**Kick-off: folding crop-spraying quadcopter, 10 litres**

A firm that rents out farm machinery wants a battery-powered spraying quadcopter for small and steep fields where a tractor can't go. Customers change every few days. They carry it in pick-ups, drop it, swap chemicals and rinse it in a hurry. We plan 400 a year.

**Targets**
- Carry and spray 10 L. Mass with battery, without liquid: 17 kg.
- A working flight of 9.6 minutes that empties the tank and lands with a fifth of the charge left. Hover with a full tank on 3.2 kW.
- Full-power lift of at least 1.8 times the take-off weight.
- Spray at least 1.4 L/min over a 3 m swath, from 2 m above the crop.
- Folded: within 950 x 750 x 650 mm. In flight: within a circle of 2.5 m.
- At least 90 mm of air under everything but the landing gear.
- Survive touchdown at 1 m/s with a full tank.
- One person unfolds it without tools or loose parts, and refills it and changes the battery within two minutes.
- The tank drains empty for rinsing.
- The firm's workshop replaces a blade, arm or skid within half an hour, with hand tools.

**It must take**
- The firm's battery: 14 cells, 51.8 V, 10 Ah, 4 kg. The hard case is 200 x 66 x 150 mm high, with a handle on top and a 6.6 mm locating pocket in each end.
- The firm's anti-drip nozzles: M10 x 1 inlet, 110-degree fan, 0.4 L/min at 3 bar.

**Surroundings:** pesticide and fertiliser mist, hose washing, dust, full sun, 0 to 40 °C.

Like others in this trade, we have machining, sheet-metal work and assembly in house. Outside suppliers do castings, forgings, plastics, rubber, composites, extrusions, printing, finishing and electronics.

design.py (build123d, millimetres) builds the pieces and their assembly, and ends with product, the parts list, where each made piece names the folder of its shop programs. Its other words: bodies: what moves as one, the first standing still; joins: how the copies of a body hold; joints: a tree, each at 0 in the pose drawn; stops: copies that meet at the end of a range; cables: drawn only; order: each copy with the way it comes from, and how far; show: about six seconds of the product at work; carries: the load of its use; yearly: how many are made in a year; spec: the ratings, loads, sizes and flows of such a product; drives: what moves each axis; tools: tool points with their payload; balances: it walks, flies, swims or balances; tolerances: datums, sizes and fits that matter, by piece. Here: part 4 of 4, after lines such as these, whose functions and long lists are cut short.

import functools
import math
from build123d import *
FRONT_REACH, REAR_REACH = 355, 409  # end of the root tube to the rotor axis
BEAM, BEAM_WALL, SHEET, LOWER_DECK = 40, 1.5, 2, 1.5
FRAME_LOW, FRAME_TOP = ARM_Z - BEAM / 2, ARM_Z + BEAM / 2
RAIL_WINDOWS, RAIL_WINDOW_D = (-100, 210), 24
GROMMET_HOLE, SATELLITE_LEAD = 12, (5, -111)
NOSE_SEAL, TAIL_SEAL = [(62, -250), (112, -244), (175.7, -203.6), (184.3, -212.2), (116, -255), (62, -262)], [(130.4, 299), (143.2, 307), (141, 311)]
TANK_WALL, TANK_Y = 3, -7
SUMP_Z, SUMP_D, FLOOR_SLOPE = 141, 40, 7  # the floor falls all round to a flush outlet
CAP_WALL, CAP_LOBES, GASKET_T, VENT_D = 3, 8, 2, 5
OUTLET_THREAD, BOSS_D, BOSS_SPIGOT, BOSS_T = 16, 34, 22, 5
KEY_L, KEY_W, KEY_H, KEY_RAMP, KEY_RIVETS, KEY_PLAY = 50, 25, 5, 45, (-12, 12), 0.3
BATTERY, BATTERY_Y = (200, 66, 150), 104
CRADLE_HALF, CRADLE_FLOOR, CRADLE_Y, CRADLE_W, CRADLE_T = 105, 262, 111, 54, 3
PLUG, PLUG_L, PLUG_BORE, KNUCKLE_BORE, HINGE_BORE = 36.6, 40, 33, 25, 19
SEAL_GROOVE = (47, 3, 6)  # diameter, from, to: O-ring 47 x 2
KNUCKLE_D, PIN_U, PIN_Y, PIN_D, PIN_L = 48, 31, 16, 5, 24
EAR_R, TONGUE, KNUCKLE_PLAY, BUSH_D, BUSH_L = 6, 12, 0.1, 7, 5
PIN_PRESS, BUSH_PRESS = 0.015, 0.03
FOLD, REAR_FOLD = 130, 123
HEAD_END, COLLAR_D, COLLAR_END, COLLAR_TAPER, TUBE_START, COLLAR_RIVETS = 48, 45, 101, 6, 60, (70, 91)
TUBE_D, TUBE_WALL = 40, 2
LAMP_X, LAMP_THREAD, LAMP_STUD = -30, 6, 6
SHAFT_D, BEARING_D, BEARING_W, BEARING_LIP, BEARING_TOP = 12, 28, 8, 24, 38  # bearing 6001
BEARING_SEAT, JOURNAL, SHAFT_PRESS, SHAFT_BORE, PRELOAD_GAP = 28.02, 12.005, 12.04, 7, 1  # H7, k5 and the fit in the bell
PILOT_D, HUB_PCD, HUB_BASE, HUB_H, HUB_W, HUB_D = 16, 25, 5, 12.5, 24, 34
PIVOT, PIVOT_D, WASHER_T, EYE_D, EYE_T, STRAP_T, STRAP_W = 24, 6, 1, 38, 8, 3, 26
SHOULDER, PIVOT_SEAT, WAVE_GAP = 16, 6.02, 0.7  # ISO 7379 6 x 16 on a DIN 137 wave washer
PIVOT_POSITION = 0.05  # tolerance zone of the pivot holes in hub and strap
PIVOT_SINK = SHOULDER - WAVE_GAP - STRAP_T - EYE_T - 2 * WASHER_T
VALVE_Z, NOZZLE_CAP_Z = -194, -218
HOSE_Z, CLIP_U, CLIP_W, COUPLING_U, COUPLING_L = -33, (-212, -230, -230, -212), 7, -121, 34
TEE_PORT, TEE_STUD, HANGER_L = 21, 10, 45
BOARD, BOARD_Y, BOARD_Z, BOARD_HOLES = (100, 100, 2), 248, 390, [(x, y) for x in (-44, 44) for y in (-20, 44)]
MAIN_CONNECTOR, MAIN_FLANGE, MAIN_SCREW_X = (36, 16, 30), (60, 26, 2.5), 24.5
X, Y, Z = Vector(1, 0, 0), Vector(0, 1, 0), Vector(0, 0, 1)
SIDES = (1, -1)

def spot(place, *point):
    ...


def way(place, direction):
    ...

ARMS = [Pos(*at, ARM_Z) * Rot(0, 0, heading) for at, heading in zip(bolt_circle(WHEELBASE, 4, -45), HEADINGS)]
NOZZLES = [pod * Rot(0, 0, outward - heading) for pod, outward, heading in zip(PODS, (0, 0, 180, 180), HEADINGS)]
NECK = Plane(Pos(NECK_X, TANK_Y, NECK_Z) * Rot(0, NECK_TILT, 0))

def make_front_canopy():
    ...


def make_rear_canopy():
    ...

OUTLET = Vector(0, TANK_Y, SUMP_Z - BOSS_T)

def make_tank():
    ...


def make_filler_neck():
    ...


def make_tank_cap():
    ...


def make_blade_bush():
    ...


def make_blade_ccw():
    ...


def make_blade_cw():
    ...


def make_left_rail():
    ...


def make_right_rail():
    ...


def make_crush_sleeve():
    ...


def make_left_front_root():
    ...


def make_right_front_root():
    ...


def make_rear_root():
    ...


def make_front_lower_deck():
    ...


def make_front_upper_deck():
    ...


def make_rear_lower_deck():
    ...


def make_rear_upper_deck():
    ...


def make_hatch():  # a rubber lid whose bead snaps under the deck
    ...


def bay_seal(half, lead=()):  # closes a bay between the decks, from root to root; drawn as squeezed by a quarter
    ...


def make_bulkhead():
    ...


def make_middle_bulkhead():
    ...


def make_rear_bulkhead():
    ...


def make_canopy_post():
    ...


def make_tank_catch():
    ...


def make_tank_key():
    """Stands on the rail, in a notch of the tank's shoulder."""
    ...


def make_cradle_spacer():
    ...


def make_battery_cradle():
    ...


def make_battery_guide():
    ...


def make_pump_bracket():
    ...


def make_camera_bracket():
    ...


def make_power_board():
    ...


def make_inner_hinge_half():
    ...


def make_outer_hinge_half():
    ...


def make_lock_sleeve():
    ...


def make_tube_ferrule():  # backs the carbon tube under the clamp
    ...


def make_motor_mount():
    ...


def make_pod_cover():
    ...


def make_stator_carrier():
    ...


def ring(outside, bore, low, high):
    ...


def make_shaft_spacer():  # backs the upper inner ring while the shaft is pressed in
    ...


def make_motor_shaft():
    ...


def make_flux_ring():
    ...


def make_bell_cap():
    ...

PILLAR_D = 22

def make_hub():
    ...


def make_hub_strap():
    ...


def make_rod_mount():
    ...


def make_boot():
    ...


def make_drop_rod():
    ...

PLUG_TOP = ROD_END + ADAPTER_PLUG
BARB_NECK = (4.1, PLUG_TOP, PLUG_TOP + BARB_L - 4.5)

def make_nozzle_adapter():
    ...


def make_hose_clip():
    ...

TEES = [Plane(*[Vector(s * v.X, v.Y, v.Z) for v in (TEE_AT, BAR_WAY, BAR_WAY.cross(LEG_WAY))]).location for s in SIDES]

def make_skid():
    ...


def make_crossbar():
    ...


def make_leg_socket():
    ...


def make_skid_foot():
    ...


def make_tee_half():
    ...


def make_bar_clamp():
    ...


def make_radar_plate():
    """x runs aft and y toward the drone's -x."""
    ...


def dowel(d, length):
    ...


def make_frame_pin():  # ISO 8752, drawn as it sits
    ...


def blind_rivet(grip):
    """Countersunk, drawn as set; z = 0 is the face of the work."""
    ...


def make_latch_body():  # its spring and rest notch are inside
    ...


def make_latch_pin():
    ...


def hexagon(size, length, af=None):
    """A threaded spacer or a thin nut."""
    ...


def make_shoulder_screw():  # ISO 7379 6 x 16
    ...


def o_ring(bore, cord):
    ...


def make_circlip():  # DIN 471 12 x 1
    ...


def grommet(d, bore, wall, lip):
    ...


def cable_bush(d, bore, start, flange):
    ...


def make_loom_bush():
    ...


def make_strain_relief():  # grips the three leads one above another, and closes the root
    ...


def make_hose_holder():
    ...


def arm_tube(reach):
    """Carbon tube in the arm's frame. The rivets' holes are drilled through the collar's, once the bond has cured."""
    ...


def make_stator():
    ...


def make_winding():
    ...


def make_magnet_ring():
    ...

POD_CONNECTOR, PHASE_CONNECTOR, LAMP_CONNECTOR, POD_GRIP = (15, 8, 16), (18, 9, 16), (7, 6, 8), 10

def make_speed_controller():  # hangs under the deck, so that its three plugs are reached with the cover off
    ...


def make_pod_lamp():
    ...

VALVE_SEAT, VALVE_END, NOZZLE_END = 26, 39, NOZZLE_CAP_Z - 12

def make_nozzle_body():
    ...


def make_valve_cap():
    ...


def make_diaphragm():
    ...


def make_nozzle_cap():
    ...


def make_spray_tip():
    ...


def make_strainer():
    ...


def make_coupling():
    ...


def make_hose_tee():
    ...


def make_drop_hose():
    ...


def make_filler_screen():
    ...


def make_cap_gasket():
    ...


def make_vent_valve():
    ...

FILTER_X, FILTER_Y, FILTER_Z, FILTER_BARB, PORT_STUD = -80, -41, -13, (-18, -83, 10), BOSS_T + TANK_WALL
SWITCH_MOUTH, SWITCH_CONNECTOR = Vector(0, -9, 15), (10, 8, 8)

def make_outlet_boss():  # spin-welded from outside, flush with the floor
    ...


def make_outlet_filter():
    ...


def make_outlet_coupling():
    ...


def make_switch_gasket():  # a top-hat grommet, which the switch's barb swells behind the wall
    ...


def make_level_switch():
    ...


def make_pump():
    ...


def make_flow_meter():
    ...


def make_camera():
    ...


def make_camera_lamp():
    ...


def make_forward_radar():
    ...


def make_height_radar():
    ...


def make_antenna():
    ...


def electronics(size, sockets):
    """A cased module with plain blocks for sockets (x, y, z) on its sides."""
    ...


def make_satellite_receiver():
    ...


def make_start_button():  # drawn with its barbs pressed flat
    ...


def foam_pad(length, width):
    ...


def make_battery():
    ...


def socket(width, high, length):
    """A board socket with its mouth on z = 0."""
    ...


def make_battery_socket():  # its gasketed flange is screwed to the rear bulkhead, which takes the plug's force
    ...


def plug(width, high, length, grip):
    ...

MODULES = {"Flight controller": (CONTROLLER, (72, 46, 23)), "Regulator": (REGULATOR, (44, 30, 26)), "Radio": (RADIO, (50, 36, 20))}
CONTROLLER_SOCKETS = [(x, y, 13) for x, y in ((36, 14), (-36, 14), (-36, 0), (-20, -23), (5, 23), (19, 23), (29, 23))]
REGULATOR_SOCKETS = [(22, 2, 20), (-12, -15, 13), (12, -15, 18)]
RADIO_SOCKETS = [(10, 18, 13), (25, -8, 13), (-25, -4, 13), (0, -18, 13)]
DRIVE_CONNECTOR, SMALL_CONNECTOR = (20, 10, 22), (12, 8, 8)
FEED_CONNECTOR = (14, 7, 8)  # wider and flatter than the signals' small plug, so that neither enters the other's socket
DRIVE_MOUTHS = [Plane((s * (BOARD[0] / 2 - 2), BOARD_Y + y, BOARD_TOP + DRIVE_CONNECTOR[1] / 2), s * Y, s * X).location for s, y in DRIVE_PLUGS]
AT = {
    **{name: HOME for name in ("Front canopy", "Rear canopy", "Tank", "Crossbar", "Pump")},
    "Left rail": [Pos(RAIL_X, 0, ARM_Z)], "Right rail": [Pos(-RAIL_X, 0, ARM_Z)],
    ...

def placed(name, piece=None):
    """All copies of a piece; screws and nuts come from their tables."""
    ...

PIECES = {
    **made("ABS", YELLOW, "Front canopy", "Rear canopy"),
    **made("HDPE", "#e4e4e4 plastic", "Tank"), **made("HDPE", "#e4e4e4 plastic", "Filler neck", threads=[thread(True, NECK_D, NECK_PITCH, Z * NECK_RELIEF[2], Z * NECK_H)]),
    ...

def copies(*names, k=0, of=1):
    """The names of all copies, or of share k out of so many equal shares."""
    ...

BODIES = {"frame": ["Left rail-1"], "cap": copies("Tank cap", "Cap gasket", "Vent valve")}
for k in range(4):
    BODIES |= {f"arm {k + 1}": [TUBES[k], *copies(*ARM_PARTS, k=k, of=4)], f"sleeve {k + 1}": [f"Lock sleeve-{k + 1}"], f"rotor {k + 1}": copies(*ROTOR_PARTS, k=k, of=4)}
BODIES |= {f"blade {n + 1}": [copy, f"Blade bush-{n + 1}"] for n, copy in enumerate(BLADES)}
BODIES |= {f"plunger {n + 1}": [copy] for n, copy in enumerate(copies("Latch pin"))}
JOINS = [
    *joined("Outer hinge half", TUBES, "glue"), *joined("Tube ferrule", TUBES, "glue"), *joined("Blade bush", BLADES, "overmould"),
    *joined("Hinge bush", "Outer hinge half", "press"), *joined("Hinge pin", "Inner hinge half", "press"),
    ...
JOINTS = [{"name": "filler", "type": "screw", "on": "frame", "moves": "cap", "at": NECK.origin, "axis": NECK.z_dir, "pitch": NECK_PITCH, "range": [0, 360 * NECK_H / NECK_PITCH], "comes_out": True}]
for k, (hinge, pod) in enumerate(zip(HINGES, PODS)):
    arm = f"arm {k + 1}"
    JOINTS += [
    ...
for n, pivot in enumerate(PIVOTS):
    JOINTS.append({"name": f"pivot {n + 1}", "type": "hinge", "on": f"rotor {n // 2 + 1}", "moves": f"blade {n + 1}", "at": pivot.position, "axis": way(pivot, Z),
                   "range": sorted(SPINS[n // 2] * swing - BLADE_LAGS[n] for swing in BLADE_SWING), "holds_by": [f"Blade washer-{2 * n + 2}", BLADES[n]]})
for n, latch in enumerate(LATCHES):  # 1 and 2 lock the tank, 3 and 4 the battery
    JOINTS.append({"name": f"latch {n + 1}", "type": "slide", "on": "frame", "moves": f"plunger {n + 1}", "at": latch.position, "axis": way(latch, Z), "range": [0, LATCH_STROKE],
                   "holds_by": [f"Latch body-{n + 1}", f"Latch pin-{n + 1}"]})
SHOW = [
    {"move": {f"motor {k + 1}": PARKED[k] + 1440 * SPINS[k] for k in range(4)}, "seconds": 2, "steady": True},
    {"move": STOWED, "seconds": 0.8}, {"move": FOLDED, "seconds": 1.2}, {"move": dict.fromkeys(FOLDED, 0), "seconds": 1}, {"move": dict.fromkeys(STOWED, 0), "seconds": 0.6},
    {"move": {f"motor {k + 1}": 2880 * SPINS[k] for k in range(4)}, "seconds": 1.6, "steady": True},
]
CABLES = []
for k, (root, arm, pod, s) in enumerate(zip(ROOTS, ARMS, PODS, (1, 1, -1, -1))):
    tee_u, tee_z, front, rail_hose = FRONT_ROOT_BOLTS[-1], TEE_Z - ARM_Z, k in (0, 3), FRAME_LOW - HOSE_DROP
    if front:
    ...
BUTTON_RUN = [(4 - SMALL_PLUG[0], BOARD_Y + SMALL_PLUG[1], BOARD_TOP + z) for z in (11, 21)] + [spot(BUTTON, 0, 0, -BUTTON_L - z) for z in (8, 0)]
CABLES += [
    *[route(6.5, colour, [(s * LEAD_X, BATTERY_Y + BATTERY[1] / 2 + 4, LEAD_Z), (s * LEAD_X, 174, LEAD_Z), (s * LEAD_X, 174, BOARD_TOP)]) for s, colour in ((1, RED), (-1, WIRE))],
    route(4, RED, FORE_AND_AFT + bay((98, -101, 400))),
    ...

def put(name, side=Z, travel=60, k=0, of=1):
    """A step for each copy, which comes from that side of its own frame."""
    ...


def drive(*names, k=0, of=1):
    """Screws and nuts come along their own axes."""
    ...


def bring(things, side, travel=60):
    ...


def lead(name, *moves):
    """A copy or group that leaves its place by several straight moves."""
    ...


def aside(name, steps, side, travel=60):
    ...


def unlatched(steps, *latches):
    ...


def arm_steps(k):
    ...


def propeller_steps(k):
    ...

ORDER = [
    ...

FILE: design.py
    *drive("Flange screw"), *drive("Board screw", k=0, of=2), *[step for n, mouth in enumerate(DRIVE_MOUTHS) for step in lead(f"Drive plug-{n + 1}", way(mouth, Z) * 12, Z * 60)],
    *put("Flow meter", -Z), *drive("Meter screw"), *put("Hose tee", -Z, 30, 2, 3), *drive("Splitter nut"),
    *put("Pump bracket", X), *drive("Bracket screw", "Bracket nut", k=0, of=2), *put("Pump", -Z, 120), *drive("Pump screw", "Pump nut"),
    *aside("camera", put("Camera bracket") + put("Camera", -Y) + bring(copies("Camera lamp"), way(AT["Camera lamp"][0], Z)) + drive("Camera screw"), -Z, 130), *drive("Bracket screw", "Bracket nut", k=1, of=2),
    # A bead of sealant closes the mitres, the bulkheads' edges and the cable grommets
    *put("Nose seal"), *put("Tail seal"), *put("Front upper deck"), *put("Rear upper deck"), *put("Rail pin"), *put("Root pin"),
    *drive("Post screw", k=1, of=2), *drive("Rear root screw", "Root bolt", "Root nut"), *put("Satellite receiver"), *put("Hatch", Z, 10),
    *put("Leg socket"), *drive("Socket bolt"), *put("Tee hanger", -Z), *put("Hose tee", -Z, 20, 0, 3), *put("Hose tee", -Z, 20, 1, 3),
    *[step for k in (0, 1) for step in aside(f"skid {k + 1}", put("Skid", k=k, of=2) + [{"put": [foot], "along": f"Skid-{k + 1}"} for foot in copies("Skid foot", k=k, of=2)], -Z, 40)], *drive("Leg bolt", "Leg nut"),
    *put("Tee half", Z, 30, 1, 4), *put("Crossbar", way(TEES[0], Z), 12), *put("Tee half", Z, 30, 0, 4), *put("Tee half", Z, 30, 1, 2), *drive("Tee bolt", "Tee ear bolt", "Tee nut", "Tee ear nut"),
    *put("Bar clamp", Y, 20), *aside("radars", put("Radar plate") + put("Forward radar", -Y) + put("Height radar", -Z) + drive("Radar screw"), -Z), *drive("Clamp bolt", "Clamp nut"),
    *[step for k in range(4) for step in arm_steps(k)],
    # Both ports are fitted from outside. Tank and battery go in with their plungers drawn back
    *unlatched(aside("tank", [*put("Tank"), *put("Filler neck", Z, 10), *put("Outlet boss", -Z, 10), *put("Outlet gasket", -Z, 10), *put("Outlet filter", -Z, 20),
                              *put("Switch gasket", -Z, 20), *put("Level switch", -Y, 30)], Z, 340), 0, 1),
    *put("Outlet coupling", -Y, 15), *put("Switch plug", Z, 10), *put("Filler screen"), *aside("cap", put("Tank cap") + put("Cap gasket", -Z, 20) + put("Vent valve", -Z, 25), NECK.z_dir, 20),
    *put("Battery pad", Z, 180), *unlatched(put("Battery", Z, 180), 2, 3), *put("Battery plug", Z, 18),
    *put("Front canopy", Z, 160), *put("Rear canopy", Z, 120), *drive("Canopy screw"),
    *put("Start button", Z, 40),  # its lead is drawn out through the hole and plugged on first
    *[step for k in range(4) for step in propeller_steps(k)],
]

if __name__ == "__main__":
    assembly = Compound(children=[
        *placed("Front canopy", make_front_canopy()),  # Front canopy
        *placed("Rear canopy", make_rear_canopy()),  # Rear canopy
        *placed("Tank", make_tank()),  # Tank
        *placed("Crossbar", make_crossbar()),  # Crossbar
        *placed("Pump", make_pump()),  # Pump
        *placed("Left rail", make_left_rail()),  # Left rail
        *placed("Right rail", make_right_rail()),  # Right rail
        *placed("Crush sleeve", make_crush_sleeve()),  # Crush sleeve
        *placed("Root sleeve", make_crush_sleeve()),  # Root sleeve
        *placed("Rail grommet", grommet(RAIL_WINDOW_D, 20, BEAM_WALL, 1.5)),  # Rail grommet
        *placed("Hose holder", make_hose_holder()),  # Hose holder
        *placed("Rail pin", make_frame_pin()),  # Rail pin
        *placed("Root pin", make_frame_pin()),  # Root pin
        *placed("Latch body", make_latch_body()),  # Latch body
        *placed("Latch pin", make_latch_pin()),  # Latch pin
        *placed("Tank key", make_tank_key()),  # Tank key
        *placed("Key rivet", blind_rivet(KEY_H + BEAM_WALL)),  # Key rivet
        *placed("Hatch", make_hatch()),  # Hatch
        *placed("Nose seal", bay_seal(NOSE_SEAL)),  # Nose seal
        *placed("Tail seal", bay_seal(TAIL_SEAL, BUTTON_RUN[1:3])),  # Tail seal
        *placed("Middle bulkhead", make_middle_bulkhead()),  # Middle bulkhead
        *placed("Rear bulkhead", make_rear_bulkhead()),  # Rear bulkhead
        *placed("Bulkhead", make_bulkhead()),  # Bulkhead
        *placed("Front lower deck", make_front_lower_deck()),  # Front lower deck
        *placed("Rear lower deck", make_rear_lower_deck()),  # Rear lower deck
        *placed("Front upper deck", make_front_upper_deck()),  # Front upper deck
        *placed("Rear upper deck", make_rear_upper_deck()),  # Rear upper deck
        *placed("Left front root", make_left_front_root()),  # Left front root
        *placed("Right front root", make_right_front_root()),  # Right front root
        *placed("Rear root", make_rear_root()),  # Rear root
        *placed("Canopy post", make_canopy_post()),  # Canopy post
        *placed("Tank catch", make_tank_catch()),  # Tank catch
        *placed("Cradle spacer", make_cradle_spacer()),  # Cradle spacer
        *placed("Battery guide", make_battery_guide()),  # Battery guide
        *placed("Battery cradle", make_battery_cradle()),  # Battery cradle
        *placed("Battery pad", foam_pad(BATTERY[0] - 24, CRADLE_W - 6)),  # Battery pad
        *placed("Battery", make_battery()),  # Battery
        *placed("Bulkhead pad", foam_pad(24, 30)),  # Bulkhead pad
        *placed("Filler neck", make_filler_neck()),  # Filler neck
        *placed("Tank cap", make_tank_cap()),  # Tank cap
        *placed("Filler screen", make_filler_screen()),  # Filler screen
        *placed("Cap gasket", make_cap_gasket()),  # Cap gasket
        *placed("Outlet filter", make_outlet_filter()),  # Outlet filter
        *placed("Outlet gasket", ring(24, OUTLET_THREAD, -GASKET_T, 0)),  # Outlet gasket
        *placed("Outlet coupling", make_outlet_coupling()),  # Outlet coupling
        *placed("Outlet boss", make_outlet_boss()),  # Outlet boss
        *placed("Vent valve", make_vent_valve()),  # Vent valve
        *placed("Level switch", make_level_switch()),  # Level switch
        *placed("Switch gasket", make_switch_gasket()),  # Switch gasket
        *placed("Switch plug", plug(*SWITCH_CONNECTOR, 8)),  # Switch plug
        *placed("Leg socket", make_leg_socket()),  # Leg socket
        *placed("Skid", make_skid()),  # Skid
        *placed("Tee half", make_tee_half()),  # Tee half
        *placed("Skid foot", make_skid_foot()),  # Skid foot
        *placed("Bar clamp", make_bar_clamp()),  # Bar clamp
        *placed("Radar plate", make_radar_plate()),  # Radar plate
        *placed("Forward radar", make_forward_radar()),  # Forward radar
        *placed("Height radar", make_height_radar()),  # Height radar
        *placed("Pump bracket", make_pump_bracket()),  # Pump bracket
        *placed("Camera bracket", make_camera_bracket()),  # Camera bracket
        *placed("Camera", make_camera()),  # Camera
        *placed("Camera lamp", make_camera_lamp()),  # Camera lamp
        *placed("Flow meter", make_flow_meter()),  # Flow meter
        *placed("Hose tee", make_hose_tee()),  # Hose tee
        *placed("Tee hanger", hexagon(4, HANGER_L)),  # Tee hanger
        *placed("Antenna", make_antenna()),  # Antenna
        *placed("Grommet", grommet(GROMMET_HOLE, 8, LOWER_DECK, 1.5)),  # Grommet
        *placed("Loom bush", make_loom_bush()),  # Loom bush
        *placed("Strain relief", make_strain_relief()),  # Strain relief
        *placed("Flight controller", electronics(MODULES["Flight controller"][1], CONTROLLER_SOCKETS)),  # Flight controller
        *placed("Regulator", electronics(MODULES["Regulator"][1], REGULATOR_SOCKETS)),  # Regulator
        *placed("Radio", electronics(MODULES["Radio"][1], RADIO_SOCKETS)),  # Radio
        *placed("Satellite receiver", make_satellite_receiver()),  # Satellite receiver
        *placed("Start button", make_start_button()),  # Start button
        *placed("Power board", make_power_board()),  # Power board
        *placed("Board spacer", hexagon(3, BOARD_Z - FRAME_LOW)),  # Board spacer
        *placed("Battery socket", make_battery_socket()),  # Battery socket
        *placed("Battery plug", plug(*MAIN_CONNECTOR, 20)),  # Battery plug
        *placed("Drive socket", socket(*DRIVE_CONNECTOR)),  # Drive socket
        *placed("Drive plug", plug(*DRIVE_CONNECTOR, 12)),  # Drive plug
        *placed("Feed socket", socket(*FEED_CONNECTOR)),  # Feed socket
        *placed("Feed plug", plug(*FEED_CONNECTOR, 3)),  # Feed plug
        *placed("Small socket", socket(*SMALL_CONNECTOR)),  # Small socket
        *placed("Small plug", plug(*SMALL_CONNECTOR, 3)),  # Small plug
        *placed("Inner hinge half", make_inner_hinge_half()),  # Inner hinge half
        *placed("Outer hinge half", make_outer_hinge_half()),  # Outer hinge half
        *placed("Hinge liner", cable_bush(HINGE_BORE, HINGE_BORE - 2, PIN_U, HEAD_END)),  # Hinge liner
        *placed("Lock sleeve", make_lock_sleeve()),  # Lock sleeve
        *placed("Sleeve seal", o_ring(SEAL_GROOVE[0], 2)),  # Sleeve seal
        *placed("Hinge pin", dowel(PIN_D, PIN_L)),  # Hinge pin
        *placed("Hinge bush", ring(BUSH_D + BUSH_PRESS, PIN_D + 0.06, 0, BUSH_L)),  # Hinge bush
        *placed("Collar rivet", blind_rivet((COLLAR_D - TUBE_D) / 2 + TUBE_WALL)),  # Collar rivet
        *placed("Front arm tube", arm_tube(FRONT_REACH)),  # Front arm tube
        *placed("Rear arm tube", arm_tube(REAR_REACH)),  # Rear arm tube
        *placed("Hose clip", make_hose_clip()),  # Hose clip
        *placed("Drop hose", make_drop_hose()),  # Drop hose
        *placed("Coupling", make_coupling()),  # Coupling
        *placed("Motor mount", make_motor_mount()),  # Motor mount
        *placed("Pod cover", make_pod_cover()),  # Pod cover
        *placed("Speed controller", make_speed_controller()),  # Speed controller
        *placed("Stator carrier", make_stator_carrier()),  # Stator carrier
        *placed("Stator", make_stator()),  # Stator
        *placed("Winding", make_winding()),  # Winding
        *placed("Rod mount", make_rod_mount()),  # Rod mount
        *placed("Boot", make_boot()),  # Boot
        *placed("Drop rod", make_drop_rod()),  # Drop rod
        *placed("Nozzle adapter", make_nozzle_adapter()),  # Nozzle adapter
        *placed("Pod lamp", make_pod_lamp()),  # Pod lamp
        *placed("Lamp nut", hexagon(LAMP_THREAD, 2, 8)),  # Lamp nut
        *placed("Tube ferrule", make_tube_ferrule()),  # Tube ferrule
        *placed("Pod plug", plug(*POD_CONNECTOR, POD_GRIP)),  # Pod plug
        *placed("Phase plug", plug(*PHASE_CONNECTOR, POD_GRIP)),  # Phase plug
        *placed("Lamp plug", plug(*LAMP_CONNECTOR, 4)),  # Lamp plug
        *placed("Preload washer", ring(BEARING_D - 0.2, 22, 0, PRELOAD_GAP)),  # Preload washer
        *placed("Shaft spacer", make_shaft_spacer()),  # Shaft spacer
        *placed("Hose ferrule", ring(6.8, 5.8, PLUG_TOP + 1, BARB_NECK[2])),  # Hose ferrule
        *placed("Blade bush", make_blade_bush()),  # Blade bush
        *placed("Nozzle seal", o_ring(8, 1)),  # Nozzle seal
        *placed("Bearing outer ring", ring(BEARING_D, 17.7, 0, BEARING_W)),  # Bearing outer ring
        *placed("Bearing inner ring", ring(17.1, SHAFT_D, 0, BEARING_W)),  # Bearing inner ring
        *placed("Nozzle body", make_nozzle_body()),  # Nozzle body
        *placed("Valve cap", make_valve_cap()),  # Valve cap
        *placed("Diaphragm", make_diaphragm()),  # Diaphragm
        *placed("Nozzle cap", make_nozzle_cap()),  # Nozzle cap
        *placed("Spray tip", make_spray_tip()),  # Spray tip
        *placed("Strainer", make_strainer()),  # Strainer
        *placed("Motor shaft", make_motor_shaft()),  # Motor shaft
        *placed("Bell cap", make_bell_cap()),  # Bell cap
        *placed("Flux ring", make_flux_ring()),  # Flux ring
        *placed("Magnet ring", make_magnet_ring()),  # Magnet ring
        *placed("Circlip", make_circlip()),  # Circlip
        *placed("Hub", make_hub()),  # Hub
        *placed("Hub strap", make_hub_strap()),  # Hub strap
        *placed("Blade washer", ring(PILLAR_D, PIVOT_D + 0.2, 0, WASHER_T)),  # Blade washer
        *placed("Wave washer", ring(12, 6.4, 0, 0.5)),  # Wave washer
        *placed("Blade screw", make_shoulder_screw()),  # Blade screw
        *placed("Blade CW", make_blade_cw()),  # Blade CW
        *placed("Blade CCW", make_blade_ccw()),  # Blade CCW
        *placed("Bulkhead screw"),  # Bulkhead screw
        *placed("Cradle screw"),  # Cradle screw
        *placed("Guide screw"),  # Guide screw
        *placed("Root bolt"),  # Root bolt
        *placed("Socket bolt"),  # Socket bolt
        *placed("Root screw"),  # Root screw
        *placed("Rear root screw"),  # Rear root screw
        *placed("Post screw"),  # Post screw
        *placed("Canopy screw"),  # Canopy screw
        *placed("Board screw"),  # Board screw
        *placed("Leg bolt"),  # Leg bolt
        *placed("Tee bolt"),  # Tee bolt
        *placed("Tee ear bolt"),  # Tee ear bolt
        *placed("Clamp bolt"),  # Clamp bolt
        *placed("Radar screw"),  # Radar screw
        *placed("Bracket screw"),  # Bracket screw
        *placed("Pump screw"),  # Pump screw
        *placed("Camera screw"),  # Camera screw
        *placed("Meter screw"),  # Meter screw
        *placed("Module screw"),  # Module screw
        *placed("Flange screw"),  # Flange screw
        *placed("Controller screw"),  # Controller screw
        *placed("Mount bolt"),  # Mount bolt
        *placed("Clocking screw"),  # Clocking screw
        *placed("Motor screw"),  # Motor screw
        *placed("Cover screw"),  # Cover screw
        *placed("Rod mount screw"),  # Rod mount screw
        *placed("Boot bolt"),  # Boot bolt
        *placed("Adapter screw"),  # Adapter screw
        *placed("Clip bolt"),  # Clip bolt
        *placed("Hub screw"),  # Hub screw
        *placed("Root nut"),  # Root nut
        *placed("Leg nut"),  # Leg nut
        *placed("Tee nut"),  # Tee nut
        *placed("Tee ear nut"),  # Tee ear nut
        *placed("Clamp nut"),  # Clamp nut
        *placed("Bracket nut"),  # Bracket nut
        *placed("Pump nut"),  # Pump nut
        *placed("Mount nut"),  # Mount nut
        *placed("Boot nut"),  # Boot nut
        *placed("Clip nut"),  # Clip nut
        *placed("Splitter nut"),  # Splitter nut
    ])

product = {
    "name": "Folding crop-spraying quadcopter, 10 L",
    "yearly": 400,
    "pieces": PIECES,
    "bodies": BODIES,
    "joins": JOINS,
    "joints": JOINTS,
    "stops": [{"joint": f"fold {n}", "at": at, "between": [f"Outer hinge half-{n}", f"Inner hinge half-{n}"]} for n, at in ((1, 0), (2, 0), (3, 0), (4, 0), (1, FOLD), (4, FOLD))],
    # 100 rpm/V is 0.095 N m an ampere: 26 A rated, 52 A peak. A rotor lifts 70 N at 3050 rpm in hover, and 140 N at 4300
    # Cooling air enters by the cover, passes controller, deck and winding, and leaves by the fan in the bell cap: about 1.5 L/s in hover
    "drives": [{"joint": f"motor {n}", "by": [f"Stator-{n}", f"Magnet ring-{n}"], "rated": 2.5, "peak": 5, "speed": 4300 * 6, "brake": False} for n in range(1, 5)],
    "tools": [{"on": "Tank-1", "at": [0, TANK_Y, 330], "payload_kg": 10}],
    "balances": True,
    # Battery rail, 51.8 V (58.8 full), about 70 A in hover with a full tank, 210 A for 10 s at most: pack with its fuse, two 8 AWG leads, anti-spark plug, power board. The plug is the isolator; the radio disarms the motors.
    #   Motors 1 to 4, 52 A peak each: drive plug, two 12 AWG cores and a signal pair through rail, root, strain relief, hinge and tube, pod plug, speed controller, phase plug, three phase leads.
    #   A controller limits its own current and feeds its pod lamp. The motors' branches have no fuses, since one that blew would bring the aircraft down.
    #   The pod plug passes hinge, ferrule and bush, so that pod or arm comes off without cutting a lead; plugs at the bought modules are drawn as part of them
    #   Power module, 5 A fuse: feed plug, red lead through the +x rail. It feeds the pump (1.2 A, with its speed signal) through the first grommet.
    # 12 V, 3 A, from the power module: flight controller, and through that the radio with two antennas and the camera, and both radars on one bus lead.
    # 5 V, 3 A, from the power module by the flight controller: satellite receiver, flow meter, level switch.
    # Signals: the black lead through the -x rail takes four throttles, the pack's voltage and the start button between flight controller and power board.
    # Liquid: vented tank, outlet filter, plug-in elbow, 10 mm hose, pump with its 4 bar bypass, flow meter, three tees, 8 mm hoses, couplings, 6 mm hoses, adapters, anti-drip valves, tips.
    "cables": CABLES,
    # Any strap goes on any hub, and still fits the shoulders closely enough to share the blades' pull
    "tolerances": {name: {"features": [{"at": [s * PIVOT, 0, z], "d": PIVOT_SEAT, "position": PIVOT_POSITION} for s in SIDES]} for name, z in (("Hub", HUB_H - PIVOT_SINK / 2), ("Hub strap", STRAP_T / 2))},
    "order": ORDER,
    "show": SHOW,
    "carries": [{"on": ["Tank-1"], "newtons": 100}],
    "spec": {"grams": 17000, "size": [None, None, 580], "volts": 51.8, "watts": 3200, "run_hours": 0.16,
             # The watts are for a loaded hover: 3600 with a full tank, 1900 with an empty one. Spraying 10 L takes 6.3 min and 285 Wh, the rest of the flight 120 Wh, which leaves a fifth of the pack
             "loads": [{"on": f"Hub-{n}", "newtons": 150, "way": [0, 0, 1]} for n in (1, 2)],
             "flows": [{"of": "water", "bar": 0, "in": [0, TANK_Y, SUMP_Z + 25], "out": OUTLET + FILTER_BARB - Z, "bore": 6},
                       {"of": "water", "bar": 3, "in": spot(ARMS[0], COUPLING_U - COUPLING_L / 2 + 1, 0, HOSE_Z), "out": spot(NOZZLES[0], VALVE_SEAT - 2, 0, VALVE_Z + 6), "bore": 2}]},
}
